**Background**

We are a clearance company. Our crews deal with suspect packages at stations, airports and offices, and our own workshop builds their field equipment. They need a tracked bomb disposal robot with an arm and a gripper, driven by radio and video, that can pick up a suspect object and carry it off while people stay away.

**Goals**

- Hold a 5 kg object 750 mm ahead of the machine, or 600 mm out from its side, without tipping.
- Grip boxes up to 140 mm wide, and pipes.
- Travel at 2.5 km/h and work for 3 hours on a charge.
- Climb stairs of 35 degrees with 180 mm risers.
- Show the operator the way ahead, the gripper, and the scene from above.
- One press of a stop button on the machine cuts every drive. The load must stay up and the picture must stay on.

**Constraints**

- Volume: 40 a year.
- Cost: 30,000 euros each, built and tested.
- Mass: at most 55 kg, so that a crew can lift it into a van.
- It must drive through a 700 mm doorway and turn on the spot in a 1,200 mm corridor with the arm folded.
- Supply: 24 V, to suit our chargers.
- It must carry our accessories, which have 12 mm round stems.
- It works outdoors in rain and dirt, up to 45 °C.
- A track must be changeable without taking out its drive motor.
- The maker is our own machine shop. There is no budget for tooling that serves only one part, and two fitters do all the assembly.

**Design reasoning**

**What tips first**

The hard requirement is 5 kg far out from a machine that must pass a 700 mm door. I put the shoulder 266 mm behind the front of the tracks, so 750 mm ahead means 1,016 mm from the shoulder. To a side, 600 mm beyond the handles is 897 mm from the turret's axis.

The arm has a 480 mm ladder link, a 345 mm forearm, and a wrist and gripper of about 465 mm: 1.29 m in all. A telescopic boom that closes to 500 mm would need at least two sliding stages for 1,016 mm, each with its own play and a wiper against dirt. A jointed arm also folds back over the hull.

Straight out, the load asks 5 × 9.81 × 1.29 = 63 N m at the shoulder, and the arm itself about 68 N m by my estimate of its masses. Robot and load weigh about 520 N, so the full 131 N m to a side would shift the centre of mass 250 mm, and the tracks end at 245 mm. Wider tracks would cure that, but at 700 mm there is no room left to steer through the door. With 594 mm over the handles I keep 53 mm a side. Tracks 120 mm longer would help ahead, but the turning circle grows from 1.07 to 1.18 m, too tight in the corridor.

So the controller limits the moment: 115 N m, or 95 N m beyond 45 degrees of slew, and less on a slope. A 10 kN load cell behind the shoulder's worm measures it. The cell reads forward moments only. When it is unloaded, the controller works from the joint angles and assumes the full 5 kg.

**Holding the arm up**

Strain-wave gears would remove the play, but the cost aim rules them out for four joints. I use planetary gear motors and single-start worms of 42CrMo4 in bought wheels of aluminium bronze. At a friction of 0.15 the worms are 32 to 37% efficient:

- Shoulder: 9 N m × 1.5 (belt) × 34 × 0.37 = 170 N m, rated 160, against 131.
- Elbow: 8 × 28 × 0.37 = 83 N m, against about 63.
- Wrist pitch: 3.2 × 36 × 0.32 = 37 N m, against about 29.
- Turret: 3 × 44 × 0.32 = 42 N m. On a 15 degree slope a 115 N m arm asks 30.

A greased worm may creep under vibration, so all four joints also have spring brakes. With its brake the turret motor is 110 mm long and ends 17 mm short of the hull's side. Roll runs on spur gears, which hold nothing by themselves, so it has one too.

At rated torque the shoulder worm's thrust is 2 × 160 / 0.085 = 3.8 kN, which taper bearings take. The turret turns on a crossed roller bearing: 115 N m on its 66 mm race counts as 2 × 115 / 0.066 = 3.5 kN, against a static rating of 22.3 kN. The ladder's two rails are 5 × 60 mm aluminium. Across the rungs' screw holes, 131 N m gives at most 26 MPa.

Simple pivoted jaws 195 mm long would stand 42 degrees apart on a 140 mm box and touch only its edges. Parallel links keep the pads square, and a V across each pad beds a pipe. The grip motor stays in the wrist and turns a Tr10 × 2 screw through the hollow roll shaft, so no wire crosses the roll joint and roll is endless. The price is that the grip motor must follow every roll. The screw can creep as the worms can, and let a suspect object fall, so this motor has a brake too, which opens for every roll. With 1.5 N m the screw pulls about 1.46 kN, which the linkage turns into some 95 N at the pads when open and 210 N when shut.

**Stairs, dirt and forty a year**

The front wheel's centre stands 207 mm up, so a 180 mm step meets the track below it, where the track still slopes the right way. Acetal runners back the ramp behind it. Each rear sprocket has a 20 N m motor: 20 / 0.0676 = 296 N a track, 592 N in all, against 300 N for the loaded robot on 35 degrees. The tail's lower corner is cut away to clear the foot of the stair.

The hull is mostly 6061 plate, laser-cut and screwed to sawn and tapped bars. A casting needs a pattern for one part, and a welded box must be straightened before bearings go in. Steel would add 3.6 kg in the 3 mm floor alone. Milled gearboxes and turned hubs go through the same general machines. 7075 is kept for highly loaded pieces such as hubs and fingers, and 42CrMo4 for worms, spur gears and most shafts. Light covers, such as the belt's, are milled acetal, so they need no mould.

The main fixed seams of hull, forearm, wrist, head and camera are filled with sealant. The shoulder's machined faces meet dry, which a rain test must judge. The mid deck and rear lid, which must open, lie on 3 mm foam squeezed to 2 mm by stop sleeves. The track drives and the four worm-driven joints have lip seals, and the roll shaft has sealed bearings. Hull, shoulder and wrist breathe through membrane vents. The acetal road rollers are 71.6 mm long and grow 0.2 mm between 20 and 45 °C; they have 0.4 mm of end float.

**Leads, and the order they dictate**

A 24 V, 25 Ah pack feeds the drives through a contactor. The stop button breaks the contactor's coil, so the drives die and the brakes close, while controllers and video stay on their own rail. The shoulder's leads and the arm's video rise through a 28 mm bore in the turret. The arm's power cable leaves the rear box and lies in slit clamps on a rail, so a finished cable can be laid in.

Floor and bars go first, then the sides with their motors, the running gear, the electrics and the turret. Rear lid, mast, shoulder and left rail follow. Elbow, forearm and wrist are built on the bench and slid in before the right rail closes the ladder. The gripper's fingers come next. The mid deck closes the hull last, when every lead is on its board, and then the arm cable is plugged in from outside. The rear lid and the forearm's tray hang on service loops while their leads are connected.

For a track change the hub cap comes off and the outer plate lifts away, leaving the bearing on its shaft. Next the bearing's flange, the sprocket's outer drum, the outer half of the front wheel and the rollers come off. With the front axle drawn back, the track then slides off sideways. The drive motor stays in.

**Against the brief**

- 5 kg at 750 mm ahead and 600 mm to a side: with the arm straight and raised, about 103 and 91 N m, against limits of 115 and 95. To a side, the 4 N m to spare is less than the doubt in my estimate of the arm's masses, so that hold isn't shown yet. The arm's moment must be worked out from weighed pieces before release, and the arm lightened if the sum passes 95. With the ladder lying level to a side, the arm's own weight sits further out and the controller would refuse it. I estimate 45 mm of stability margin at those limits; to be tested. At full reach the arm is strong enough, but the controller refuses 5 kg.
- 140 mm boxes: met for width, the jaws open 166 mm. At 95 N a pad, 5 kg needs a friction of 49 / (2 × 95) = 0.26; to be tested on smooth boxes. Pipes: the pads have their V; grip to be tested.
- 2.5 km/h: met, 100 rpm × 17 × 25 mm is 2.55 km/h.
- 3 hours: 600 Wh allows a mean of 200 W; to be tested.
- Stairs: missed. There is force enough, but the 617 mm of track on the ground spans less than two 314 mm nose spacings, so the robot will rock. The arm can hold the centre of mass over the middle of the track only to within some range, so the sprockets must move back until the track spans 628 mm plus that range. The range and the distance are to be worked out, since the turning circle grows with it, and beyond 33 mm the track motors would strike the cross bar at the foot of the rear wall, so that the tail must be laid out afresh. The model that follows doesn't have the longer track, and it can't be released for building until it has. Then to be tested.
- Views: met for the way ahead, the gripper and things on the floor, with cameras in the nose, on the wrist and on a mast. The mast camera looks down from 720 mm, about the height of an ordinary table, so it doesn't see the top of one. That needs a longer mast tube, and the crews must say how high they need to see.
- Stop: the circuit does what is asked, and all six arm motors have spring brakes. Without theirs, turret and jaws would hold by friction alone. To be tested on a slope.
- 55 kg: I allowed 42 kg at the outset; my later sum of the pieces comes to about 48. To be weighed.
- Doorway: met, 594 mm. Corridor: 1.07 m with the ladder leaned back and the forearm raised, if the robot turns about the middle of its ground contact; to be tested. Every 10 mm of track added for the stairs makes that about 9 mm more.
- 24 V: met by the pack. Whether your chargers suit lithium-ion cells behind a diode and a 10 A fuse is still to be asked. 12 mm stems: met, by a clamp on the forearm with a 12.2 mm bore.
- Rain, dirt and 45 °C: to be tested.
- Track change: met.
- 30,000 euros: not costed. Worm gears, bought gear motors and screwed plate without special tooling serve it, but bought parts and hours must be priced before release. Whether two fitters can assemble 40 a year isn't known until the work is timed.

Three weak spots remain. Worm backlash of 0.1 mm a joint adds up to about 7 mm at the jaws. With the ladder leaned back, a nearly straight elbow would strike the mast, and only a limit in the controller prevents it. This stays open: limit switches on shoulder and elbow must cut the drives without the controller's help when both are tripped, since each joint needs its full range by itself. And the battery comes out only with the rear lid off.

design.py (build123d, millimetres) builds the pieces and their assembly, and ends with product, the parts list, where each made piece names the folder of its shop programs. Its other words: bodies: what moves as one, the first standing still; joins: how the copies of a body hold; joints: a tree, each at 0 in the pose drawn; loops: pins that close a linkage; couples: gears, screws, belts and cables; cables: drawn only; order: each copy with the way it comes from, and how far; show: about six seconds of the product at work; yearly: how many are made in a year; spec: the ratings, loads, sizes and flows of such a product; drives: what moves each axis; tools: tool points with their payload. Part 1 of 8:

FILE: design.py
"""Tracked bomb disposal robot: skid-steered hull, five-axis arm with a parallel gripper, and a pan and tilt camera mast."""

import math
from collections import defaultdict
from contextlib import contextmanager
from typing import NamedTuple

from build123d import *


# ======================================================================== standard sizes and shared features
LEFT, RIGHT, FRONT, BACK, DOWN, UP = (-1, 0, 0), (1, 0, 0), (0, -1, 0), (0, 1, 0), (0, 0, -1), (0, 0, 1)
SIDES = (-1, 1)
ON_BASE = (Align.CENTER, Align.CENTER, Align.MIN)
UNDER_TOP = (Align.CENTER, Align.CENTER, Align.MAX)
LEAD_IN = 0.5  # chamfer on seats, spigots and shaft ends
SLIP, PRESS = 0.03, 0.02  # play of a keyed hub or a pilot; grip of a bearing or a locating dowel
PLATE_PLAY, SEAM = 0.15, 0.3  # round a spigot in a laser-cut plate; beside a plate that lies between two others, for sealant
SETTING_SHIM = 0.5  # picked in steps of 0.1 to take the play out of a worm's bearings
THREAD_PITCH = {2.5: 0.45, 3: 0.5, 4: 0.7, 5: 0.8, 6: 1.0, 8: 1.25}
CLEARANCE = {2.5: 2.9, 3: 3.4, 4: 4.5, 5: 5.5, 6: 6.6}
HEX_KEY = {2.5: 2, 3: 2.5, 4: 3, 5: 4, 6: 5}
CAP_HEAD = {2.5: 4.5, 3: 5.5, 4: 7, 5: 8.5, 6: 10}
BUTTON_HEAD = {3: (5.7, 1.65), 4: (7.6, 2.2), 5: (9.5, 2.75)}
FLAT_HEAD = {3: 6.72, 4: 8.96, 5: 11.2}
HEX_HEAD = {8: (13, 5.3)}
SCREW_STANDARD = {"Cap": "ISO4762", "Button": "ISO7380", "Flat": "ISO10642", "Hex": "ISO4017", "Set": "ISO4026"}  # all go in with medium thread locker, which also seals their holes
KEYS = {2: (2, 1.2, 1.0), 3: (3, 1.8, 1.4), 4: (4, 2.5, 1.8), 5: (5, 3, 2.3), 6: (6, 3.5, 2.8), 8: (7, 4, 3.3)}  # DIN 6885, by width: height, depth in the shaft, depth in the hub
CIRCLIPS = {25: (23.9, 1.2), 30: (28.6, 1.5)}  # DIN 471, by shaft: groove, thickness
CLINCH_HOLE, STANDOFF_HEIGHT = 4.2, 12
PRESSURE_ANGLE = 20


class Bearing(NamedTuple):
    bore: float
    outside: float
    width: float

    @property
    def seat(self):
        """N7, for a housing of aluminium."""
        return self.outside - PRESS

    @property
    def light_seat(self):
        """K7, for a small thin ring, whose play a tighter seat would take up."""
        return self.outside - PRESS / 2

    @property
    def journal(self):
        """k5, for a ground shaft."""
        return round(self.bore + PRESS / 2, 3)


class Motor(NamedTuple):
    """A planetary gear motor: its face lies on z = 0 and its shaft points up."""
    diameter: float
    gearhead: float
    length: float
    pilot: float
    pilot_height: float
    bolt_circle: float
    thread: float
    shaft: float
    shaft_length: float
    key: float


class Screws(NamedTuple):
    """A pattern of screws. Each place is the middle of a head's seat, with z pointing out; grip is what lies between head and thread."""
    kind: str
    size: float
    length: float
    grip: float
    places: list

    def at(self, *frames):
        return self._replace(places=[frame * place for frame in frames for place in self.places])

    def on(self, side):
        return self._replace(places=[place for place in self.places if place.position.X * side > 0])


def facing(way, *points):
    """Places at these points with z along way."""
    return [Location(Plane(point, z_dir=way)) for point in points]


def frame(origin, x, z):
    return Location(Plane(origin, x_dir=x, z_dir=z))


def bolt_circle(diameter, count, z=0, start=45, way=UP):
    turns = [math.radians(start + 360 * k / count) for k in range(count)]
    return facing(way, *[(diameter / 2 * math.cos(t), diameter / 2 * math.sin(t), z) for t in turns])


def both_sides(x, points):
    """Places on the left and right faces at x, for points given as (y, z)."""
    return [place for side in SIDES for place in facing((side, 0, 0), *[(side * x, y, z) for y, z in points])]


def block(x, y, z, mode=Mode.ADD):
    """A box between pairs of coordinates."""
    with Locations(tuple(sum(span) / 2 for span in (x, y, z))):
        Box(*[abs(span[1] - span[0]) for span in (x, y, z)], mode=mode)


def disc(diameter, z0, z1, mode=Mode.ADD):
    with Locations((0, 0, z0)):
        Cylinder(diameter / 2, z1 - z0, align=ON_BASE, mode=mode)


def panel(u, v, radius=0, mode=Mode.ADD):
    """A rectangle of a sketch between pairs of coordinates."""
    with Locations((sum(u) / 2, sum(v) / 2)):
        if radius:
            RectangleRounded(abs(u[1] - u[0]), abs(v[1] - v[0]), radius, mode=mode)
        else:
            Rectangle(abs(u[1] - u[0]), abs(v[1] - v[0]), mode=mode)


def half_section(*corners):
    """The half section of a turned piece through corners (diameter, z) or (diameter, z, chamfer)."""
    points = [Vector(corner[0] / 2, 0, corner[1]) for corner in corners]
    outline = []
    for k, (point, corner) in enumerate(zip(points, corners)):
        neighbours = (points[k - 1], points[(k + 1) % len(points)])
        outline += [point + (other - point).normalized() * corner[2] for other in neighbours] if len(corner) > 2 else [point]
    return Face(Wire.make_polygon(outline))


def tangent_normal(a, b):
    """The outward normal of a band that runs anticlockwise from circle a to circle b; circles are (u, v, radius)."""
    span = math.hypot(b[0] - a[0], b[1] - a[1])
    return math.atan2(b[1] - a[1], b[0] - a[0]) - math.acos((a[2] - b[2]) / span)


def on_circle(circle, angle, out=0):
    return circle[0] + (circle[2] + out) * math.cos(angle), circle[1] + (circle[2] + out) * math.sin(angle)


def wraps(circles):
    """For each circle of a band: the circle, the angle at which the band meets it, and the angle that it wraps."""
    normals = [tangent_normal(a, b) for a, b in zip(circles, circles[1:] + circles[:1])]
    return [(circle, normals[k - 1], (normals[k] - normals[k - 1]) % math.tau) for k, circle in enumerate(circles)]


def wrapped(*circles, out=0):
    """The face inside a band drawn anticlockwise round these circles."""
    arcs = [[on_circle(circle, start + part * wrap, out) for part in (0, 0.5, 1)] for circle, start, wrap in wraps(list(circles))]
    edges = [edge for arc, after in zip(arcs, arcs[1:] + arcs[:1]) for edge in (Edge.make_three_point_arc(*arc), Edge.make_line(arc[2], after[0]))]
    return Face(Wire(edges))


def along_band(circles, count, shift=0):
    """Evenly spaced places on a band, from where it meets the first circle; each has x pointing outward."""
    legs = wraps(list(circles))
    runs = [math.dist(on_circle(c, start + wrap), on_circle(after[0], after[1])) for (c, start, wrap), after in zip(legs, legs[1:] + legs[:1])]
    pitch = (sum(runs) + sum(c[2] * wrap for c, _, wrap in legs)) / count
    places, s = [], shift
    for (circle, start, wrap), run in zip(legs, runs):
        while s < circle[2] * wrap + run - 1e-6:
            turn = start + min(s / circle[2], wrap)
            places.append(Location(on_circle(circle, turn), math.degrees(turn)) * Pos(0, max(s - circle[2] * wrap, 0)))
            s += pitch
        s -= circle[2] * wrap + run
    return places


def drill(places, diameter, depth, start=0):
    with Locations(*[place * Pos(0, 0, -start) for place in places]):
        Cylinder(diameter / 2, depth - start, align=UNDER_TOP, mode=Mode.SUBTRACT)


def seat(places, diameter, depth):
    """A bore with a lead-in at its mouth."""
    drill(places, diameter, depth)
    with Locations(*places):
        Cone(diameter / 2, diameter / 2 + LEAD_IN, LEAD_IN, align=UNDER_TOP, mode=Mode.SUBTRACT)


def clear(*patterns, counterbore=0, head_play=1):
    """Clearance holes, countersunk for flat heads; counterbores follow DIN 974 where there is room."""
    for screws in patterns:
        drill(screws.places, CLEARANCE[screws.size], screws.grip)
        if counterbore:
            drill(screws.places, CAP_HEAD[screws.size] + head_play, 0, -counterbore)
        if screws.kind == "Flat":
            top, hole = FLAT_HEAD[screws.size] / 2, CLEARANCE[screws.size] / 2
            with Locations(*screws.places):
                Cone(hole, top, top - hole, align=UNDER_TOP, mode=Mode.SUBTRACT)


def tapped(places, size, depth, start=0):
    """Threads to this depth, drilled three pitches deeper."""
    drill(places, size, depth, start)
    drill(places, size - THREAD_PITCH[size], depth + 3 * THREAD_PITCH[size], depth)


def tap(*patterns):
    """Blind threads that run two pitches past the screws' tips."""
    for screws in patterns:
        tapped(screws.places, screws.size, screws.length + 2 * THREAD_PITCH[screws.size], screws.grip)


def tap_through(thickness, *patterns):
    for screws in patterns:
        drill(screws.places, screws.size, screws.grip + thickness, screws.grip)


def key_seat(shaft, width, length, *heights, sides=(1,)):
    """Closed keyways on the +x side of a shaft along z, or on both sides."""
    for side in sides:
        with BuildSketch(Plane.YZ.offset(side * (shaft / 2 - KEYS[width][1]))) as slots:
            with Locations(*[(0, z) for z in heights]):
                SlotOverall(length, width, rotation=90)
        extrude(slots.sketch, amount=side * KEYS[width][0], mode=Mode.SUBTRACT)


def keyway(bore, width, z0, z1, play=SLIP, sides=(1,)):
    """A broached keyway on the +x side of a bore along z, or on both sides. Where the load reverses it is P9, without play."""
    for side in sides:
        block((0, side * (bore / 2 + KEYS[width][2])), (-width / 2 - play, width / 2 + play), (z0, z1), Mode.SUBTRACT)


def key_place(shaft, width, z):
    return frame((shaft / 2 - KEYS[width][1], 0, z), UP, RIGHT)


def toothed(teeth, flanks):
    """A gear's face from the two flanks of the tooth on +x, given from root to tip as (radius, first angle, second angle)."""
    polar = lambda r, angle: Vector(r * math.cos(angle), r * math.sin(angle))
    edges = []
    for k in range(teeth):
        turn = math.tau * k / teeth
        rise, fall = [polar(r, turn + first) for r, first, _ in flanks], [polar(r, turn + second) for r, _, second in flanks[::-1]]
        edges += [Edge.make_spline(rise), Edge.make_line(rise[-1], fall[0]), Edge.make_spline(fall), Edge.make_line(fall[-1], polar(flanks[0][0], turn + math.tau / teeth + flanks[0][1]))]
    return Face(Wire(edges))


def gear_outline(module, teeth, backlash):
    """An involute gear's face, with a tooth on +x."""
    pressure, pitch = math.radians(PRESSURE_ANGLE), module * teeth / 2
    base, root, tip = pitch * math.cos(pressure), pitch - 1.25 * module, pitch + module
    involute = lambda angle: math.tan(angle) - angle
    half = lambda r: math.pi / 2 / teeth - backlash / 2 / pitch + involute(pressure) - involute(math.acos(min(base / r, 1)))
    return toothed(teeth, [(r, -half(r), half(r)) for r in [root + (tip - root) * k / 5 for k in range(6)]])


def mesh_turn(turn, toward, teeth, pinion_teeth):
    """How far a pinion is turned that lies toward this angle from a gear."""
    return toward + 180 + 180 / pinion_teeth + (toward - turn) * teeth / pinion_teeth


def cut_thread(lead, floor, mouth, floor_width, flank, z0, z1):
    """A right-hand groove between two diameters, whose middle crosses +x at z = 0."""
    mouth_width = floor_width + abs(mouth - floor) * math.tan(math.radians(flank))
    section = half_section((floor, -floor_width / 2), (mouth, -mouth_width / 2), (mouth, mouth_width / 2), (floor, floor_width / 2))
    turn = Solid.sweep(section, Wire([Edge.make_helix(lead, lead, floor / 2)]), is_frenet=True)
    for k in range(math.floor(z0 / lead - 0.5), math.ceil(z1 / lead + 0.5)):
        add(Pos(0, 0, k * lead) * turn, mode=Mode.SUBTRACT)


def motor_screws(motor, kind, length, grip):
    """The four screws that hold a gear motor by its face, in the motor's own coordinates."""
    return Screws(kind, motor.thread, length, grip, bolt_circle(motor.bolt_circle, 4, grip))


# ======================================================================== sizes: hull
HULL_HALF = 173  # to the inside of the side plates
SIDE, DECK, WALL, FLOOR, REAR, MID, BAR = 3, 4, 3, 3, 2, 2, 10  # side plates, front deck, walls and lid, floor, rear wall, mid deck, square corner bars
GASKET, GASKET_GAP, GASKET_STOP = 3, 2, (4.3, 6)  # soft closed-cell EPDM foam: as cut, and as squeezed down to the stop sleeve round each screw
FLOOR_Z, DECK_Z, BOX_Z = 45, 152, 233
NOSE_Y, SEAM_Y, BOX_Y, TAIL_Y = -329, -148, 164, 378
BELLY_Z, MID_DECK_Z, RIM_Z = FLOOR_Z - FLOOR, DECK_Z - DECK + GASKET_GAP + MID, BOX_Z - WALL - GASKET_GAP
TAIL_CUT, TAIL_LAP = 25, 19  # the cut corner clears the foot of a stair to 48 degrees of pitch; the rear wall's lap on the floor
FLOOR_END = TAIL_Y - TAIL_CUT - 1
BAR_X = HULL_HALF - BAR / 2
LOW_BAR_Z, DECK_BAR_Z, LID_BAR_Z = FLOOR_Z + BAR / 2, DECK_Z - DECK - BAR / 2, RIM_Z - BAR / 2
NOSE_BAR_Y, SEAM_BAR_Y, BOX_BAR_Y, TAIL_BAR_Y = NOSE_Y + WALL + BAR / 2, SEAM_Y - BAR / 2, BOX_Y + WALL + BAR / 2, TAIL_Y - REAR - BAR / 2
BATTERY_BARS = [(224, 116), (319, 116)]
HEEL_BAR, MID_CROSS_Y = (FLOOR_END - 9, LOW_BAR_Z + REAR), (SEAM_Y + BAR / 2, BOX_Y - BAR / 2)  # on the rear wall's lap; under both ends of the mid deck
LOW_BARS, TOP_BARS = [(NOSE_BAR_Y, LOW_BAR_Z), HEEL_BAR], [*[(y, DECK_BAR_Z) for y in MID_CROSS_Y], (BOX_BAR_Y, LID_BAR_Z), (TAIL_BAR_Y, LID_BAR_Z)]
CROSS_BARS = LOW_BARS + BATTERY_BARS + TOP_BARS
DECK_BEAMS, BEAM_DEPTH, BEAM_TAPER, BEAM_HOLES = [(NOSE_BAR_Y, DECK_BAR_Z), (SEAM_BAR_Y, DECK_BAR_Z)], 22, (45, 150), (11, 21, 3)  # take the arm's moment from the front deck
CROSS_INNER, CROSS_OUTER, CROSS_STRAP = 40, 108, 146  # upright holes of a deck beam or cross bar, from its middle
CROSS_HOLES = [side * x for side in SIDES for x in (CROSS_INNER, CROSS_OUTER)]
FLOOR_BAR_END = 245  # stops short of the track motors
FLOOR_BEAMS, FLOOR_BEAM, FLOOR_BEAM_HOLES = (-158, 5, 168), (8, 20), (11, (58, 75, 92, 124, 141))  # carry the belly on a stone or kerb: stations, section, lightening holes
FLOOR_BAR_HOLES, FLOOR_BAR_SIDE_HOLES = (-295, -220, -120, -40, 45, 140, 220), (-280, -137, -7, 123, 235)
FRONT_BAR_HOLES, FRONT_BAR_SIDE_HOLES = (-294, -186), (-274, -206)
MID_BAR_HOLES, MID_BAR_SIDE_HOLES = (-132, -95, -7, 68, 145), (-114, 30, 127)
LID_BAR_HOLES, LID_BAR_SIDE_HOLES = (197, 353), (220, 330)
CORNER_BAR_HOLE, CORNER_BAR_SIDE_HOLES = 195, (175, 210)
LAMP_X, LAMP_Z, LAMP_LENS, LAMP_RECESS, LAMP_SCREW_SPAN = 126, 101, 33, 62, 27
PANEL_X, PANEL_Z, PANEL_THICK, PANEL_BEVEL = (31, 166), (57, 149), 5, 1
PANEL_POCKET = ((35, 96), (61, 145), 2.5)  # in its back
LOUVRE_X, LOUVRE_COUNT, LOUVRE_PITCH, LOUVRE_WIDTH = (42, 91), 7, 9, 3
BEZEL_HALF, BEZEL_Z, WINDOW_HALF, WINDOW_Z, PANE = 30, (68, 120), 26, (92, 114), 2
NOSE_LENS, NOSE_LENS_Z, BEZEL_SCREW = 20, 103, (22, 76)
STOP_AT, STOP_HOLE = (-83, 258), 22.3
SWITCH_AT, SWITCH_HOLE = (-120, 258), 16.2
CHARGE_AT, CHARGE_SPAN = (-3, 335), 20
SOCKET_AT, SOCKET_HOLE, SOCKET_PATTERN = (-140, 178), 19, 20  # the arm's socket in the front of the rear box: x and z
MAST_AT = (-124, 336)
HOOD, HOOD_Y, HOOD_WALLS, HOOD_VENT = (80, 37, 53), 59.5, (6, 2), (24, 2)  # keeps rain off the hull's breather
DECK_PLUGS_AT = [(-136, -275), (-136, -204)]
WALL_HOLES = (-LAMP_X, 0, LAMP_X)  # level holes of a cross bar

# ======================================================================== sizes: tracks
TRACK_X, TRACK_WIDTH, CARCASS, TRACK_PITCH = 213, 64, 5, 25
CLEAT = (13, 9, 8)  # base, tip, height
LUG, LUG_WIDTH = (12, 7, 8), 9  # drive and guide lugs inside the track
TRACK_CLEATS = 76
TRACK_THICK = CARCASS + CLEAT[2]
FRAME_X, OUTER_X, OUTER = HULL_HALF + SIDE, 250, 3
FRAME_GAP = OUTER_X - FRAME_X
SPROCKET_R, SPROCKET_TEETH, SPROCKET_THICK, NOTCH_R, NOTCH_AT = 65, 17, 10, 7.5, 63
SPROCKET = (282, SPROCKET_R + TRACK_THICK, SPROCKET_R)  # y, z, radius
CORD = SPROCKET_TEETH * TRACK_PITCH / math.tau - SPROCKET_R  # the cords' depth in the carcass
IDLER, IDLER_FLANGE = (-438, 207, 51), 60
ROLLER_R, ROLLER_TYRE, ROLLER_BORE, GUIDE_GAP, ROLLER_BEARING = 24, 5, 19, 12, Bearing(12, 21, 5)
SHIM = 1
ROLLER_FLOAT, ROLLER_GRIP = 0.4, 0.1  # end float between the shims, and grip on the bearings: both allow for the acetal's growth with heat
ROLLER_END = FRAME_GAP / 2 - SHIM - ROLLER_FLOAT / 2
ROAD_ROLLERS = [(-335 + 130 * k, ROLLER_R + TRACK_THICK) for k in range(5)]  # the first lies at the foot of the ramp
TRACK_PATH = [SPROCKET, IDLER, (*ROAD_ROLLERS[0], ROLLER_R)]
RAMP_NORMAL = tangent_normal(*TRACK_PATH[1:])
RAMP = Location(on_circle(TRACK_PATH[2], RAMP_NORMAL), math.degrees(RAMP_NORMAL) + 180)  # x is the depth behind the track, and y runs up the ramp
RUNNER, RUNNER_NOSES, RUNNER_BOSSES = 15, [(5, 26, 4), (5, 143, 4)], [(16, 45, 8), (31, 118, 8)]  # thickness; circles on the ramp
RUNNER_HOLES = [tuple((RAMP * Pos(depth, along)).position)[:2] for depth, along, _ in RUNNER_BOSSES]
STAYS = [(-365, 97), (-215, 112), (185, 118)]  # axles without rollers, between the two plates of a track
FRAME_LOW, FRAME_RIM = 22, 8
FRAME_ARCH = (38, 25, 54)  # between two rollers: its crown over the floor, its radius and its straight
FRAME_SLOT = ((-447, 155), (-388, 94), 12)  # below the idler; the pale ramp runner lies behind it
OUTER_WINDOWS = [[(-330, 71, 15), (-243, 71, 15), (-243, 142, 15), (-330, 142, 15)], [(-187, 71, 15), (-35, 71, 15), (-35, 180, 15), (-187, 200, 15)],
                 [(10, 71, 15), (157, 71, 15), (157, 153, 15), (10, 173, 15)], [(-398, 180, 10), (-372, 150, 10), (-372, 230, 10), (-398, 234, 10)],
                 [(210, 63, 10), (228, 63, 10), (240, 128, 10), (210, 128, 10)]]  # each wraps these circles
SPANNER_WINDOW = [(-338.5, 191, 5), (-225, 191, 5), (-225, 219, 5), (-338.5, 234, 5)]  # over the tension bolt and its lock nut
IDLER_BEARING, IDLER_SEAT, IDLER_SQUARE, IDLER_TRAVEL, IDLER_AXLE_BORE = Bearing(30, 42, 10), 9, 15, 20, 14
SPOKES, SPOKE_FILLET, IDLER_SPOKES, SPROCKET_SPOKES = 6, 5.5, (48, 96, 5), (50, 100, 6)  # diameters of hub and rim, and a spoke's width
TENSION_Y, TENSION_BLOCK, TENSION_BOLT = IDLER[0] + 88, (12, 30), 100
TRACK_MOTOR = Motor(62, 58, 170, 37, 2, 52, 5, 12, 36, 4)  # brushless, 0.55 N m at 4000 rpm from a can 78 long
BEARING_6904 = Bearing(20, 37, 9)
FLANGE_D, FLANGE_THICK, FLANGE_SPIGOT, DRIVE_SEAL = 64, 14, 42, (25, 33, 4)
DRIVE_BODY, DRIVE_HOLLOW, DRIVE_FLANGE, DRUM_WEB, DRUM_CIRCLE = 25, 14, (48, 7), 3, 38
HUB_CAP, DRUM_WINDOWS, DRIVE_KEYWAY, DRIVE_FLOAT = 4, (77, 25), 32, 0.3
DRIVE_JOURNAL = BEARING_6904.bore - PRESS  # g6
HANDLES = [(-291, 172), (252, 155)]  # y and z of each handle's middle
HANDLE_ROD, HANDLE_SPAN, HANDLE_X, HANDLE_BEND = 8, 100, 293, 13
FERRULE, FERRULE_FLOOR = (13, 16), 3

# ======================================================================== sizes: electrics in the hull
BATTERY, BATTERY_AT = (260, 146, 70), (0, (BATTERY_BARS[0][0] + BATTERY_BARS[1][0]) / 2, BATTERY_BARS[0][1] + BAR / 2)
STRAP, STRAP_WIDTH, STRAP_FOOT = 2, 16, 20
BATTERY_PAD, BATTERY_PAD_Z = (60, 36, 45), 170  # foam before and behind the battery, squeezed by 30%
MAIN_BOARD, JOINT_BOARD, BOARD_THICK, BOARD_EDGE, BOARD_CORNER = (120, 76), (52, 96), 1.6, 4, 2
MAIN_BOARD_AT, HULL_BOARDS_AT = (-90, 70), [(-58, -70), (-122, -70)]
DRIVER, DRIVER_AT = (120, 76, 30), (85, 70)
MAIN_PLUGS = {"power switch": (-43, 29), "stop": (-31, 29), "mast": (-13, 29), "arm": (9, 29), "video": (27, 29), "supply": (42, 29),
              "left lamp": (-43, -29), "nose camera": (-30, -29), "right lamp": (-17, -29), "joint bus": (0, -29), "contactor": (20, -29), "drive rail": (40, -29)}
JOINT_PLUGS = {"bus in": (7.5, 41), "bus out": (-10.5, 41), "first axis": (-8.7, -41), "second axis": (10.2, -41), "encoder": (21, 29)}
CONTACTOR_AT, FUSE_AT, RELAY_SPAN, UNIT_FOOT, STUD = (120, -45), (40, -40), 24, 3, (4, 12)
INLINE_THICK, INLINE_SOCKET, INLINE_PLUG, INLINE_NOSE, LATCH_BARB = 12, 24, 16, 10, 0.5  # latching in-line connectors: thickness; lengths of socket, plug and its nose
INLINE_WIDTH = {"Mast": 32, "Switch": 14, "Charge": 16}
INLINE_X, INLINE_Z = {"Mast": -54, "Switch": -100}, 182  # on the box front, within a hand's reach under the lifted lid
CHARGE_GUARD, CHARGE_GUARD_AT = 70, (105, 255, BATTERY_AT[2] + BATTERY[2])  # its length, and its mouth on the battery
INLINE_PLACES = {**{name: Pos(x, BOX_Y + WALL, INLINE_Z) for name, x in INLINE_X.items()}, "Charge": frame(CHARGE_GUARD_AT, BACK, RIGHT)}


def board_holes(size):
    return [(i * (size[0] / 2 - BOARD_EDGE), j * (size[1] / 2 - BOARD_EDGE)) for i in SIDES for j in SIDES]


def board_screws(size):
    return Screws("Button", 3, 6, BOARD_THICK, facing(UP, *[(x, y, BOARD_THICK) for x, y in board_holes(size)]))


# ======================================================================== screws: hull and tracks
def bar_screws(stations):
    return Screws("Button", 5, 16, SIDE, both_sides(FRAME_X, stations))


CROSS_BAR_SCREWS = bar_screws(CROSS_BARS + DECK_BEAMS)
SIDE_BARS = {"Floor bar": (LOW_BAR_Z, FLOOR_BAR_SIDE_HOLES), "Front bar": (DECK_BAR_Z, FRONT_BAR_SIDE_HOLES), "Mid bar": (DECK_BAR_Z, MID_BAR_SIDE_HOLES), "Lid bar": (LID_BAR_Z, LID_BAR_SIDE_HOLES)}
SIDE_BAR_SCREWS = {name: Screws("Button", 4, 12, SIDE, both_sides(FRAME_X, [(y, z) for y in row])) for name, (z, row) in SIDE_BARS.items()}
SIDE_BAR_SCREWS["Corner bar"] = Screws("Button", 4, 12, SIDE, both_sides(FRAME_X, [(BOX_BAR_Y, z) for z in CORNER_BAR_SIDE_HOLES]))
FLOOR_SCREWS = Screws("Button", 4, 12, FLOOR, facing(DOWN, *[(s * BAR_X, y, BELLY_Z) for s in SIDES for y in FLOOR_BAR_HOLES], *[(x, NOSE_BAR_Y, BELLY_Z) for x in CROSS_HOLES]))
FLOOR_BEAM_SCREWS = Screws("Button", 4, 10, FLOOR, facing(DOWN, *[(x, 0, BELLY_Z) for x in CROSS_HOLES]))
FLOOR_BEAM_END_SCREWS = Screws("Button", 4, 12, SIDE, both_sides(FRAME_X, [(0, FLOOR_Z + (BAR + FLOOR_BEAM[1]) / 2)]))
FLOOR_BEAM_PLACES = [Pos(0, y, 0) for y in FLOOR_BEAMS]
HEEL_SCREWS = Screws("Button", 4, 12, FLOOR + REAR, facing(DOWN, *[(s * x, HEEL_BAR[0], BELLY_Z) for s in SIDES for x in (CROSS_INNER, CROSS_OUTER, CROSS_STRAP)]))
FRONT_DECK_SCREWS = Screws("Flat", 4, 12, DECK, facing(UP, *[(s * BAR_X, y, DECK_Z) for s in SIDES for y in FRONT_BAR_HOLES], *[(s * x, y, DECK_Z) for s in SIDES for x in (CROSS_INNER, CROSS_OUTER) for y in (NOSE_BAR_Y, SEAM_BAR_Y)]))
DECK_PLUGS = Screws("Set", 3, 4, 0, facing(UP, *[(x, y, DECK_Z) for x, y in DECK_PLUGS_AT]))
MID_DECK_SCREWS = Screws("Button", 4, 12, MID + GASKET_GAP, facing(UP, *[(s * BAR_X, y, MID_DECK_Z) for s in SIDES for y in MID_BAR_HOLES], *[(x, y, MID_DECK_Z) for x in CROSS_HOLES for y in MID_CROSS_Y]))
HOOD_SCREWS = Screws("Button", 3, 10, MID, facing(DOWN, *[(s * (HOOD[0] - HOOD_WALLS[0]) / 2, HOOD_Y, MID_DECK_Z - MID) for s in SIDES]))
LID_SCREWS = Screws("Flat", 4, 16, WALL + GASKET_GAP, facing(UP, *[(s * BAR_X, y, BOX_Z) for s in SIDES for y in LID_BAR_HOLES], *[(s * CROSS_OUTER, y, BOX_Z) for s in SIDES for y in (BOX_BAR_Y, TAIL_BAR_Y)]))
NOSE_SCREWS = Screws("Button", 4, 12, WALL, facing(FRONT, *[(x, NOSE_Y, LOW_BAR_Z) for x in WALL_HOLES]))
PANEL_SCREWS = Screws("Flat", 4, 16, PANEL_THICK + WALL, facing(FRONT, *[(s * LAMP_X, NOSE_Y - PANEL_THICK, DECK_BAR_Z) for s in SIDES]))
LAMP_SCREWS = Screws("Button", 3, 12, PANEL_THICK + WALL - 1.5, facing(FRONT, *[(s * LAMP_X, NOSE_Y - PANEL_THICK + 1.5, LAMP_Z + k * LAMP_SCREW_SPAN) for s in SIDES for k in SIDES]))
BEZEL_SCREWS = Screws("Button", 3, 16, 2 * WALL + PANE, facing(FRONT, *[(s * BEZEL_SCREW[0], NOSE_Y - PANE - WALL, BEZEL_SCREW[1]) for s in SIDES]))
BOX_FOOT_SCREWS = Screws("Button", 4, 12, WALL, facing(BACK, *[(x, BOX_Y + WALL, DECK_BAR_Z) for x in WALL_HOLES]))
BOX_FRONT_SCREWS = Screws("Button", 4, 12, WALL, facing(FRONT, *[(s * x, BOX_Y, z) for s in SIDES for x, z in ((LAMP_X, LID_BAR_Z), (BAR_X, CORNER_BAR_HOLE))]))
REAR_WALL_SCREWS = Screws("Button", 4, 12, REAR, facing(BACK, *[(x, TAIL_Y, LID_BAR_Z) for x in WALL_HOLES]))
SOCKET_SCREWS = Screws("Button", 3, 6, 2.5, facing(FRONT, *[(SOCKET_AT[0] + i * SOCKET_PATTERN / 2, BOX_Y - 2.5, SOCKET_AT[1] + k * SOCKET_PATTERN / 2) for i in SIDES for k in SIDES]))
CHARGE_SCREWS = Screws("Button", 3, 6, 2.5, facing(UP, *[(CHARGE_AT[0], CHARGE_AT[1] + j * CHARGE_SPAN, BOX_Z + 2.5) for j in SIDES]))
STRAP_SCREWS = Screws("Button", 4, 12, STRAP, facing(UP, *[(s * CROSS_STRAP, 0, BATTERY_AT[2] + STRAP) for s in SIDES]))
UNIT_STUDS = [(DRIVER_AT[0] + x, DRIVER_AT[1] + y) for x, y in board_holes((DRIVER[0] - 4, DRIVER[1] - 4))] + [(x + s * RELAY_SPAN, y) for x, y in (CONTACTOR_AT, FUSE_AT) for s in SIDES]
TENSION_HOLES = [(TENSION_Y, IDLER[1] + k * 9) for k in SIDES]
IDLER_HOLES = [(IDLER[0] + j * IDLER_SQUARE / 2, IDLER[1] + k * IDLER_SQUARE / 2) for j in SIDES for k in SIDES]
ROLLER_SCREWS = [Screws("Button", 5, 16, SIDE, both_sides(-HULL_HALF, [at])) for at in ROAD_ROLLERS]
STAY_SCREWS = Screws("Button", 5, 16, SIDE, both_sides(-HULL_HALF, STAYS + TENSION_HOLES))
OUTER_SCREWS = Screws("Button", 5, 16, OUTER, both_sides(OUTER_X + OUTER, ROAD_ROLLERS + STAYS + TENSION_HOLES))
IDLER_INNER_SCREWS = Screws("Button", 4, 12, SIDE, both_sides(-HULL_HALF, IDLER_HOLES))
IDLER_OUTER_SCREWS = Screws("Button", 4, 12, OUTER, both_sides(OUTER_X + OUTER, IDLER_HOLES))
RUNNER_INNER_SCREWS = Screws("Button", 5, 16, SIDE, both_sides(-HULL_HALF, RUNNER_HOLES))
RUNNER_OUTER_SCREWS = Screws("Button", 5, 16, OUTER, both_sides(OUTER_X + OUTER, RUNNER_HOLES))
HANDLE_HOLES = [(y + j * HANDLE_SPAN / 2, z) for y, z in HANDLES for j in SIDES]
HANDLE_SCREWS = Screws("Button", 5, 16, OUTER + FERRULE_FLOOR, both_sides(-OUTER_X, HANDLE_HOLES))
FLANGE_SCREWS = Screws("Cap", 5, 25, FLANGE_THICK, bolt_circle(TRACK_MOTOR.bolt_circle, 4, FLANGE_THICK))
HUB_CAP_SCREWS = Screws("Button", 5, 16, HUB_CAP + OUTER, bolt_circle(TRACK_MOTOR.bolt_circle, 4, -OUTER - HUB_CAP, 0, DOWN))
DRUM_SCREWS = Screws("Cap", 5, 25, SPROCKET_THICK + 2 * DRUM_WEB, bolt_circle(DRUM_CIRCLE, 6, SPROCKET_THICK / 2 + DRUM_WEB, 0))


# ======================================================================== sizes: worm drives
class WormSet(NamedTuple):
    """A single-start, right-hand worm of form ZA (DIN 3975) and its throated wheel. A greased worm may creep under load, so each motor has a brake."""
    module: float  # along the worm
    worm: float  # pitch diameter
    teeth: int
    face: float
    box: float  # half the length of its gearbox along the worm

    @property
    def lead(self):
        return math.pi * self.module

    @property
    def wheel(self):
        return self.teeth * self.module

    @property
    def outside(self):
        """Over the wheel's tips at its faces, where they rise beside the worm."""
        return self.wheel + 2.8 * self.module

    @property
    def centres(self):
        return (self.wheel + self.worm) / 2

    @property
    def groove_floor(self):
        return self.lead / 2 + WORM_BACKLASH / 2 - 2.5 * self.module * math.tan(math.radians(PRESSURE_ANGLE))

    def wheel_place(self, turn=0):
        """In a gearbox whose x is the wheel's axis and whose z points at the worm."""
        return Rot(turn, 0, 0) * frame((0, 0, 0), UP, RIGHT)

    def worm_place(self, turn=0):
        return Pos(0, 0, self.centres) * Rot(0, turn * self.teeth % 360, 0) * frame((0, 0, 0), DOWN, BACK)


TURRET_SET, JOINT_SET = WormSet(1.5, 20, 44, 16, 38), WormSet(1.5, 20, 36, 16, 38)  # the small worm serves turret and wrist
SHOULDER_SET, ELBOW_SET = WormSet(2.5, 26.5, 34, 24, 54), WormSet(2.5, 26.5, 28, 22, 42)
WORM_BACKLASH, SPUR_BACKLASH = 0.1, 0.08
WORM_BEARING, WORM_THREAD_HALF, ELBOW_THREAD_HALF, WORM_NECK, WHEEL_WEB = Bearing(15, 32, 9), 13, 15, 9, 10
GEARBOX_HALF, WORM_CAP, WORM_CAP_SQUARE, WORM_CAP_RECESS, WORM_CAP_PATTERN = JOINT_SET.box, 8, 39, 2, 32
WRIST_MOTOR = Motor(32, 44, 104, 18, 2, 26, 3, 8, 20, 2)
TURRET_MOTOR, ELBOW_MOTOR = WRIST_MOTOR._replace(length=110), WRIST_MOTOR._replace(gearhead=52, length=132, shaft=10, shaft_length=28, key=3)
WORM_CAP_SCREWS = Screws("Cap", 3, 16, WORM_CAP, facing(DOWN, *[(i * WORM_CAP_PATTERN / 2, j * WORM_CAP_PATTERN / 2, -WORM_CAP) for i in SIDES for j in SIDES]))
WORM_MOTOR_SCREWS = Screws("Cap", 3, 8, 2.5, bolt_circle(WRIST_MOTOR.bolt_circle, 4, 2.5 - WORM_CAP, 0))


def worm_ends(gears):
    """Places of the motor flange and the end cap on a gearbox, each with z pointing inward."""
    return [frame((0, side * gears.box, gears.centres), RIGHT, (0, -side, 0)) for side in SIDES]


# ======================================================================== sizes: turret
TURRET_Y, TURRET_TURN = -236, 7.3
SLEW, SLEW_RACE, SLEW_INNER_CIRCLE, SLEW_OUTER_CIRCLE = Bearing(35, 95, 15), 66, 45, 83  # crossed roller bearing RU66
TURRET_TOP = DECK_Z - DECK
SLEW_TOP = TURRET_TOP - 1  # the inner ring turns clear of the deck and its seal
SLEW_Z, TURRET_WORM_Z, TURRET_BOTTOM, TURRET_COLLAR_Z, TURRET_FLANGE_Z = SLEW_TOP - SLEW.width, 101, 81, 121, 129
TURRET_FLANGE, TURRET_COLLAR, TURRET_CASE_X, TURRET_POCKET = (61, 54), 102, (-40, 64), 71
TURRET_SEAL, TURRET_BORE, TURNTABLE_D, TURNTABLE_Z = (55, 63, 5), 28, 100, (153, 163)
TURRET_WHEEL_Z = (TURRET_WORM_Z - TURRET_SET.face / 2, TURRET_WORM_Z + TURRET_SET.face / 2)
TURRET_AXIS, TURRET_BASE_TURN = Pos(0, TURRET_Y, 0), 90
TURRET_BASE = TURRET_AXIS * Rot(0, 0, TURRET_BASE_TURN)
TURRET_GEARS = frame((0, 0, TURRET_WORM_Z), UP, RIGHT)
TURRET_DECK_SCREWS = Screws("Flat", 5, 16, DECK, facing(UP, *[(i * x, j * y, DECK_Z) for i in SIDES for j in SIDES for x, y in ((54, 20), (46, 48))]))
SLEW_SCREWS = Screws("Cap", 4, 16, 10.6, bolt_circle(SLEW_OUTER_CIRCLE, 8, SLEW_Z + 10.6, 0))
TURNTABLE_SCREWS = Screws("Cap", 4, 16, 9.5, bolt_circle(SLEW_INNER_CIRCLE, 8, SLEW_TOP + 9.5, 0))
TURRET_WHEEL_SCREWS = Screws("Cap", 4, 45, SLEW_Z - TURRET_WHEEL_Z[0], bolt_circle(SLEW_INNER_CIRCLE, 8, TURRET_WHEEL_Z[0], 0, DOWN))
TURRET_COVER_SCREWS = Screws("Button", 3, 6, 2, facing(DOWN, *[(x, y, TURRET_BOTTOM - 2) for x, y in ((-34, -32), (-34, 32), (59, 0))]))

# ======================================================================== sizes: shoulder
SHOULDER_Z, SHOULDER_TOP, SHOULDER_LEAN = 250, 342, 34.5
SHOULDER_HALF, SHOULDER_DEPTH, SHOULDER_WALL, SHOULDER_COVER, SHOULDER_FOOT = 34, 54, 8, 8, 10
SHOULDER_OUT, SHOULDER_POCKET = SHOULDER_HALF + SHOULDER_COVER, 6
SHOULDER_BASE = TURNTABLE_Z[1]
SHOULDER_WORM_Z = SHOULDER_Z - SHOULDER_SET.centres
SHOULDER_GEARS = Pos(0, 0, SHOULDER_Z) * Rot(0, 180, 0)
TAPER_BEARING, BIG_WORM_SEAT, BIG_WORM_THREAD_HALF, BIG_WORM_STUB, WORM_BOSS_Z = Bearing(15, 35, 11.75), 36, 18, 14, 216
SHOULDER_BEARING, SHOULDER_SEAT, SHOULDER_SEAL, SHOULDER_END = Bearing(30, 47, 9), 23, (40, 50, 4), 25
SHOULDER_MOTOR = Motor(42, 50, 130, 25, 2, 35, 4, 12, 44, 0)  # its shaft is cross-drilled
BELT_PITCH, BELT_TEETH, BELT_WIDTH, PULLEY_TEETH, PULLEY_WIDTH, BELT_CENTRES = 5, 80, 25, (36, 24), (26, 28), 124.63  # GT3 5M, which works at 900 N on 24 teeth
SHOULDER_MOTOR_Z, BELT_TRAVEL = SHOULDER_WORM_Z + BELT_CENTRES, 3
MOTOR_SLIDE, SLIDE_SCREW, MOTOR_NOTCH, WASHER_M6 = (21, 5), (12, 288), 20, (6.4, 12, 1.6)  # the slide's half width and thickness; its screws lie below the pulley
BELT_Y = -SHOULDER_DEPTH - 3 - PULLEY_WIDTH[1] / 2
BEARING_6803, SLEEVE, DRIVE_PIN = Bearing(17, 26, 5), (19, 13), (4, 30)  # the small pulley runs on the slide's sleeve, and the motor's shaft only turns it by a pin
MOTOR_FACE_Y = SHOULDER_WALL - SHOULDER_DEPTH + MOTOR_SLIDE[1]
SMALL_PULLEY_AT = MOTOR_FACE_Y - BELT_Y  # this and the next three are distances from the motor's face
PULLEY_BEARINGS_AT, SLEEVE_END, DRIVE_PIN_AT = [SMALL_PULLEY_AT - 1 - k * BEARING_6803.width for k in (0, 1)], SMALL_PULLEY_AT + BEARING_6803.width - 1, SMALL_PULLEY_AT + 9.5
BELT_COVER, BELT_COVER_R, BELT_COVER_WALL, BELT_COVER_SCREW_Z, BELT_COVER_SINK = 34, (34, 26), 2, (274, 288), 6
BIG_CAP, BIG_CAP_THICK, CELL_CAP_THICK = (58, 38), 3, 7
LOAD_CELL, LOAD_CELL_SPUR = (16, 9), (12, 6, 6)  # behind the worm's rear bearing: bore and thickness; x, diameter and length of its lead's spur
CUP_DEPTH = SHOULDER_DEPTH - BIG_WORM_SEAT - TAPER_BEARING.width  # of a taper bearing under the housing's face
LOAD_CELL_Z = CUP_DEPTH - SETTING_SHIM - LOAD_CELL[1]
MOTOR_CAP, MOTOR_CAP_Z, MOTOR_ROOM = (35, 40), 288, (23, 296)  # half width and length; half width and floor of the room inside
CHANNEL = (12.5, 9, -14)  # cable way under the worm: half width, height, front end
CHANNEL_CABLES, CHANNEL_CABLE_Z, CHANNEL_SEAL = ((7, 4.5, -8.6), (4, -1.5, -8.6), (4, -6, -8.6), (2.5, 10, -6)), SHOULDER_BASE + 4.8, (38, 48)  # diameter of each and its place in the bore; where the sealant lies
SHOULDER_HUB, SHOULDER_HUB_CIRCLE, SHOULDER_HUB_SPIGOT, SHOULDER_KEYS = 50, 40, 30, ((8, 40), (8, 25))  # wheel and hubs each have two opposite keys
SHOULDER_HUB_GROOVES, SHOULDER_HUB_GROOVE = (46.5, 51.5), (1.5, 0.5)  # stations; width, depth
SHOULDER_JOURNAL, SHOULDER_KEY_AT, SHAFT_END, PULLEY_KEY, DOWEL = SHOULDER_SEAT + SHOULDER_BEARING.width, 45.5, 60.5, (5, 16), (4, 12)
SHOULDER_CAP, SHOULDER_CAP_FLOOR, STUB_SEAL = (80, 28), 4, (14, 24, 7)
ENCODER_BOX_X, ENCODER_BOX_HALF, ENCODER_BOX_TOP, ENCODER_BOX_WALL, ENCODER_BOX_FOOT = (-93, -68), 27, 276, 6, 20
ENCODER_STUB, ENCODER_SPAN = (6, 82), 17
SHOULDER_DOWELS = [(side * (SHOULDER_DEPTH - SHOULDER_WALL / 2), 208) for side in SIDES]
FOOT_DOWELS = [(side * 30, 0) for side in SIDES]
SHOULDER_FOOT_SCREWS = Screws("Cap", 6, 20, SHOULDER_FOOT, facing(UP, *[(i * 28, j * 22, SHOULDER_BASE + SHOULDER_FOOT) for i in SIDES for j in SIDES]))
SHOULDER_COVER_SCREWS = Screws("Button", 4, 16, SHOULDER_COVER, both_sides(SHOULDER_OUT, [(j * (SHOULDER_DEPTH - SHOULDER_WALL / 2), z) for j in SIDES for z in (169, 236, 312)]))
LID_BEVEL, LID_RECESS, LID_SEAM, LID_VENT_AT = 2.5, (36, 10, 1.5), (2, 0.5), (-18, 77)  # the seam marks off the motor cap's roof: width, depth
SHOULDER_LID_SCREWS = Screws("Flat", 3, 10, WALL, facing(UP, *[(i * 27, j * (SHOULDER_DEPTH - SHOULDER_WALL / 2), SHOULDER_TOP + WALL) for i in SIDES for j in SIDES]))
SHOULDER_LID_PLUGS = Screws("Set", 3, 4, 0, facing(UP, *[(x, y, SHOULDER_TOP + WALL) for x, y in ((0, 0), (0, 30), (-12, -2), (-7, 85))]))
COVER_EDGE_SCREW = Screws("Button", 4, 8, 0, facing(FRONT, (SHOULDER_OUT - SHOULDER_COVER / 2, -SHOULDER_DEPTH, 287)))
TYPE_PLATE_Z, TYPE_PLATE_GROOVES = (183, 272), (3, 0.6)  # width, depth
TYPE_PLATE_GROOVES_Z = [TYPE_PLATE_Z[1] - 15 - 9 * k for k in range(5)]
TYPE_PLATE_SCREWS = Screws("Button", 3, 6, 2, facing(FRONT, *[(SHOULDER_OUT - SHOULDER_COVER / 2, -SHOULDER_DEPTH - 2, z) for z in (TYPE_PLATE_Z[0] + 14, TYPE_PLATE_Z[1] - 5)]))
BIG_CAP_SCREWS, CELL_CAP_SCREWS = [Screws("Flat", 4, thick + 9, thick, facing(DOWN, *[(i * 19, j * 12, -thick) for i in SIDES for j in SIDES])) for thick in (BIG_CAP_THICK, CELL_CAP_THICK)]
BIG_CAP_PLACES = [frame((0, side * SHOULDER_DEPTH, SHOULDER_WORM_Z), RIGHT, (0, -side, 0)) for side in SIDES]
SHOULDER_MOTOR_PLACE = frame((0, MOTOR_FACE_Y, SHOULDER_MOTOR_Z), RIGHT, FRONT)
SHOULDER_MOTOR_SCREWS = motor_screws(SHOULDER_MOTOR, "Flat", 12, MOTOR_SLIDE[1]).at(SHOULDER_MOTOR_PLACE)
SLIDE_SCREWS = Screws("Cap", 6, 16, SHOULDER_WALL + WASHER_M6[2], facing(FRONT, *[(i * SLIDE_SCREW[0], -SHOULDER_DEPTH - WASHER_M6[2], SLIDE_SCREW[1]) for i in SIDES]))
MOTOR_CAP_SCREWS = Screws("Cap", 4, 40, MOTOR_CAP[1] - 6, facing(BACK, *[(i * 29, SHOULDER_DEPTH + MOTOR_CAP[1] - 6, z) for i in SIDES for z in (296, 326)]))
BELT_COVER_SCREWS = Screws("Cap", 3, 35, BELT_COVER - BELT_COVER_SINK, facing(FRONT, *[(0, BELT_COVER_SINK - SHOULDER_DEPTH - BELT_COVER, z) for z in BELT_COVER_SCREW_Z]))
ENCODER_BOX_SCREWS = Screws("Cap", 5, 35, -ENCODER_BOX_X[1] + 3 - SHOULDER_OUT, facing(LEFT, *[(ENCODER_BOX_X[1] - 3, j * 12, SHOULDER_BASE + 12) for j in SIDES]))
ENCODER_LID_SCREWS = Screws("Button", 3, 8, 2, facing(LEFT, *[(ENCODER_BOX_X[0] - 2, j * (ENCODER_BOX_HALF - 3), z) for j in SIDES for z in (SHOULDER_BASE + 8, ENCODER_BOX_TOP - 8)]))
ENCODER_SCREWS = Screws("Cap", 3, 5, 2, facing(LEFT, *[(ENCODER_BOX_X[1] - 5, j * ENCODER_SPAN, SHOULDER_Z) for j in SIDES]))
ENCODER_BOX_MID = (ENCODER_BOX_X[0] + ENCODER_BOX_X[1] - 3) / 2
ENCODER_BOX_PORTS = [frame((ENCODER_BOX_MID, 8, ENCODER_BOX_TOP), BACK, UP), frame((ENCODER_BOX_MID, ENCODER_BOX_HALF, 195), UP, BACK)]
MOTOR_CAP_PORT = frame((0, 77, MOTOR_CAP_Z), RIGHT, DOWN)

SOCKET, WIDE_SOCKET, GLAND, VENT_THREAD = 12, 20, 16, 6  # M12 and M20 sockets, M16 cable glands and M6 membrane vents

# ======================================================================== sizes: ladder link; y runs from the shoulder to the elbow
LADDER, RAIL_X, RAIL, RAIL_HALF, RAIL_END = 480, 58, 5, 30, 36
RAIL_OUT = RAIL_X + RAIL
HORN = (LADDER + 56, 42, 12)
RUNGS, RUNG = [152 + 100 * k for k in range(3)], 8
RUNG_GROOVES = (84, 3, 12, 4)  # length, width, pitch, count
RUNG_POCKET = (84, 50, 5)  # in its back
CLAMPS, CLAMP, CLAMP_CABLE_X = [143 + 77 * k for k in range(4)], (26, 12, 26), 14
ARM_CABLE, SIGNAL_CABLE, WRIST_CABLE, CABLE_BUSH = 9, 7, 9, 12
JOINT_HUB, JOINT_HUB_CIRCLE, JOINT_HUB_NOSE, JOINT_HUB_FLANGE, JOINT_HUB_SPIGOT, JOINT_END = (58, 26), 48, 9, 6, 3, 15
ELBOW_CAP, JOINT_KEYS, JOINT_KEY_AT = (38, 16), ((6, 20), (5, 16)), 28.5
ELBOW_BEARING, ELBOW_SEAL, ELBOW_END, ELBOW_KEYS, ELBOW_KEY_AT = Bearing(25, 42, 9), (30, 40, 5), 20, ((8, 36), (6, 28)), 45
SHOULDER_ENDS = [frame((0, 0, 0), DOWN, (side, 0, 0)) for side in SIDES]
ELBOW_ENDS = [frame((0, LADDER, 0), UP, (side, 0, 0)) for side in SIDES]
RUNG_SCREWS = Screws("Button", 4, 16, RAIL, both_sides(RAIL_OUT, [(y, k * 18) for y in RUNGS for k in SIDES]))
SHOULDER_HUB_SCREWS = Screws("Button", 5, 12, RAIL, bolt_circle(SHOULDER_HUB_CIRCLE, 6, RAIL_OUT, 30)).at(*SHOULDER_ENDS)
ELBOW_HUB_SCREWS = Screws("Button", 5, 12, RAIL, bolt_circle(JOINT_HUB_CIRCLE, 4, RAIL_OUT)).at(*ELBOW_ENDS)
HUB_DOWEL = (5, 12)  # pressed into the hubs and reamed into the rails: they carry the joint's torque in shear
SHOULDER_HUB_DOWELS = [place for start in (60, 120) for place in bolt_circle(SHOULDER_HUB_CIRCLE, 2, RAIL_OUT, start)]
ELBOW_HUB_DOWELS = bolt_circle(JOINT_HUB_CIRCLE, 2, RAIL_OUT, 90)
ELBOW_CAP_SCREWS = Screws("Cap", 5, 25, RAIL_OUT + 10 - SHAFT_END, facing(UP, (0, 0, RAIL_OUT + 10)))
SHOULDER_CAP_SCREW = Screws("Flat", 5, 45, RAIL_OUT + SHOULDER_CAP[1] - SHAFT_END, facing(UP, (0, 0, RAIL_OUT + SHOULDER_CAP[1])))
CLAMP_SCREWS = Screws("Button", 3, 12, RAIL, facing(LEFT, *[(-RAIL, 0, k * 8) for k in SIDES]))

# ======================================================================== sizes: forearm and wrist; each points along -y from its axis
ELBOW_OPEN, WRIST_LIFT, FOREARM, FOREARM_HALF, FORK_CORNER = 64, 0.5, 345, 35, 18
GEARBOX_WIDE, GEARBOX_Z, GEAR_POCKET, GEAR_COVER = 20, (-33, 57), 59, 5
JOINT_SEAT, JOINT_SEAL = 11, (26, 34, 4)
WRIST_HALF = GEARBOX_WIDE + GEAR_COVER
SKIN, UNDERSIDE = 3, 2  # side and top plates; bottom plates
RIB_Y, BULKHEAD_Y, RIB = -190, -265, 8
FOREARM_BOARDS_AT = [(0, -105), (0, -209)]
FOREARM_PORTS = [(-25.5, -106), (-14, -212), (-25.5, -76)]  # signal, wrist and power sockets
CABLE_GUIDE, CABLE_GUIDE_AT, GUIDE_SLIT, TOOL_CLAMP, TOOL_CLAMP_AT = (22, 24, 24), (27, -234), 7.5, (18, 28, 44), (29, -74)
LID_TOP, LID_BOTTOM = GEARBOX_Z[1] + SKIN, GEARBOX_Z[0] - UNDERSIDE
TOOL_STEM, TOOL_STEM_Z = 12, LID_TOP + 31  # the stem passes over the cable guide
ELBOW_HALF, ELBOW_Z, ELBOW_POCKET, ELBOW_SPIGOT, ELBOW_COVER_POCKET = ELBOW_SET.box, (-ELBOW_SET.box, 68), 79, 3, 12
ELBOW_RELIEF, ELBOW_RELIEFS = 10, [(side * 20, 31) for side in SIDES]  # they blunt the edges where the worm's bore breaks into the wheel's pocket
ELBOW_NOSE = GEARBOX_WIDE + ELBOW_BEARING.width  # where a hub meets its bearing
ELBOW_HOLES = [(j * y, z) for j in SIDES for y, z in ((34, -34), (36, 24))]
SPINE, SPINE_WALL = ((20.5, -54.5), (14.5, -185)), 2  # half width and front end of the room in the forearm's lid, over the gearbox and over its motor
TRAY_BAR_AT, ENCODER_LEAD_AT = (-ELBOW_HALF - BAR / 2, GEARBOX_Z[0] + BAR / 2), (-ELBOW_HALF - 5, 0)
ENCODER_LEAD, BEAD = (2.5, 4), 0.6  # the lead and its hole; a bead of sealant over a closed joint
WRIST_ENDS = [frame((0, -FOREARM, 0), UP, (side, 0, 0)) for side in SIDES]
GEARBOX_HOLES = [(j * 31, z) for j in SIDES for z in (-26, 12)]
GEARBOX_LID_SCREWS = Screws("Button", 3, 8, SKIN, facing(UP, *[(i * 15, j * 15, LID_TOP) for i in SIDES for j in SIDES]))
GEARBOX_UNDER_SCREWS = Screws("Button", 3, 8, UNDERSIDE, facing(DOWN, *[(0, j * 26, GEARBOX_Z[0] - UNDERSIDE) for j in SIDES]))
ELBOW_SIDE_SCREWS = Screws("Button", 4, 25, FOREARM_HALF + SKIN - GEARBOX_WIDE, both_sides(FOREARM_HALF + SKIN, ELBOW_HOLES))
ELBOW_LID_SCREWS = Screws("Button", 3, 8, SPINE_WALL, facing(UP, *[(i * 15, j * 15, ELBOW_Z[1] + SPINE_WALL) for i in SIDES for j in SIDES]))
TRAY_BAR_SCREWS = Screws("Button", 4, 10, SKIN, both_sides(FOREARM_HALF + SKIN, [TRAY_BAR_AT]))
TRAY_SCREWS = Screws("Button", 3, 8, UNDERSIDE, facing(DOWN, *[(i * 15, TRAY_BAR_AT[0], LID_BOTTOM) for i in SIDES]))
RIB_SIDE_SCREWS = Screws("Button", 4, 10, SKIN, both_sides(FOREARM_HALF + SKIN, [(0, z) for z in (-16, 14, 42)]))
RIB_LID_SCREWS = Screws("Button", 3, 8, SKIN, facing(UP, *[(i * 31, 0, LID_TOP) for i in SIDES]))
RIB_UNDER_SCREWS = Screws("Button", 3, 8, UNDERSIDE, facing(DOWN, *[(i * 31, 0, GEARBOX_Z[0] - UNDERSIDE) for i in SIDES]))
RIB_PLACES = [Pos(0, RIB_Y, 0), Pos(0, BULKHEAD_Y, 0)]
WRIST_HUB_SCREWS = Screws("Button", 5, 8, SKIN, bolt_circle(JOINT_HUB_CIRCLE, 4, FOREARM_HALF + SKIN)).at(*WRIST_ENDS)
ELBOW_ENCODER_SCREWS = Screws("Button", 3, 5, 2, facing(RIGHT, (FOREARM_HALF + SKIN + 2, 0, 44)))
CABLE_GUIDE_Z = LID_TOP + 17
CABLE_GUIDE_SCREWS = Screws("Button", 3, 10, SKIN, facing(DOWN, *[(CABLE_GUIDE_AT[0], CABLE_GUIDE_AT[1] + j * 7, GEARBOX_Z[1]) for j in SIDES]))
TOOL_CLAMP_SCREWS = Screws("Flat", 4, 10, SKIN, facing(DOWN, *[(TOOL_CLAMP_AT[0], TOOL_CLAMP_AT[1] + j * 8, GEARBOX_Z[1]) for j in SIDES]))

WRIST_FRONT, WRIST_STEP, ROLL_BACK, NOSE_TOP, ROLL_PLATE = -194, -170, -162, 31, 4
ROLL_BEARING, ROLL_SEATS = Bearing(30, 42, 7), (165, 187)  # distances from the pitch axis
ROLL_TEETH, ROLL_GEAR_AT, ROLL_GEAR_BORE = (46, 40), (153, 161), 25  # module 1
ROLL_KEY, ROLL_KEY_AT, PINION_HUB = (3, 10), 159, (18, 6.5)
ROLL_TOWARD = 164  # from the roll gear to its pinion
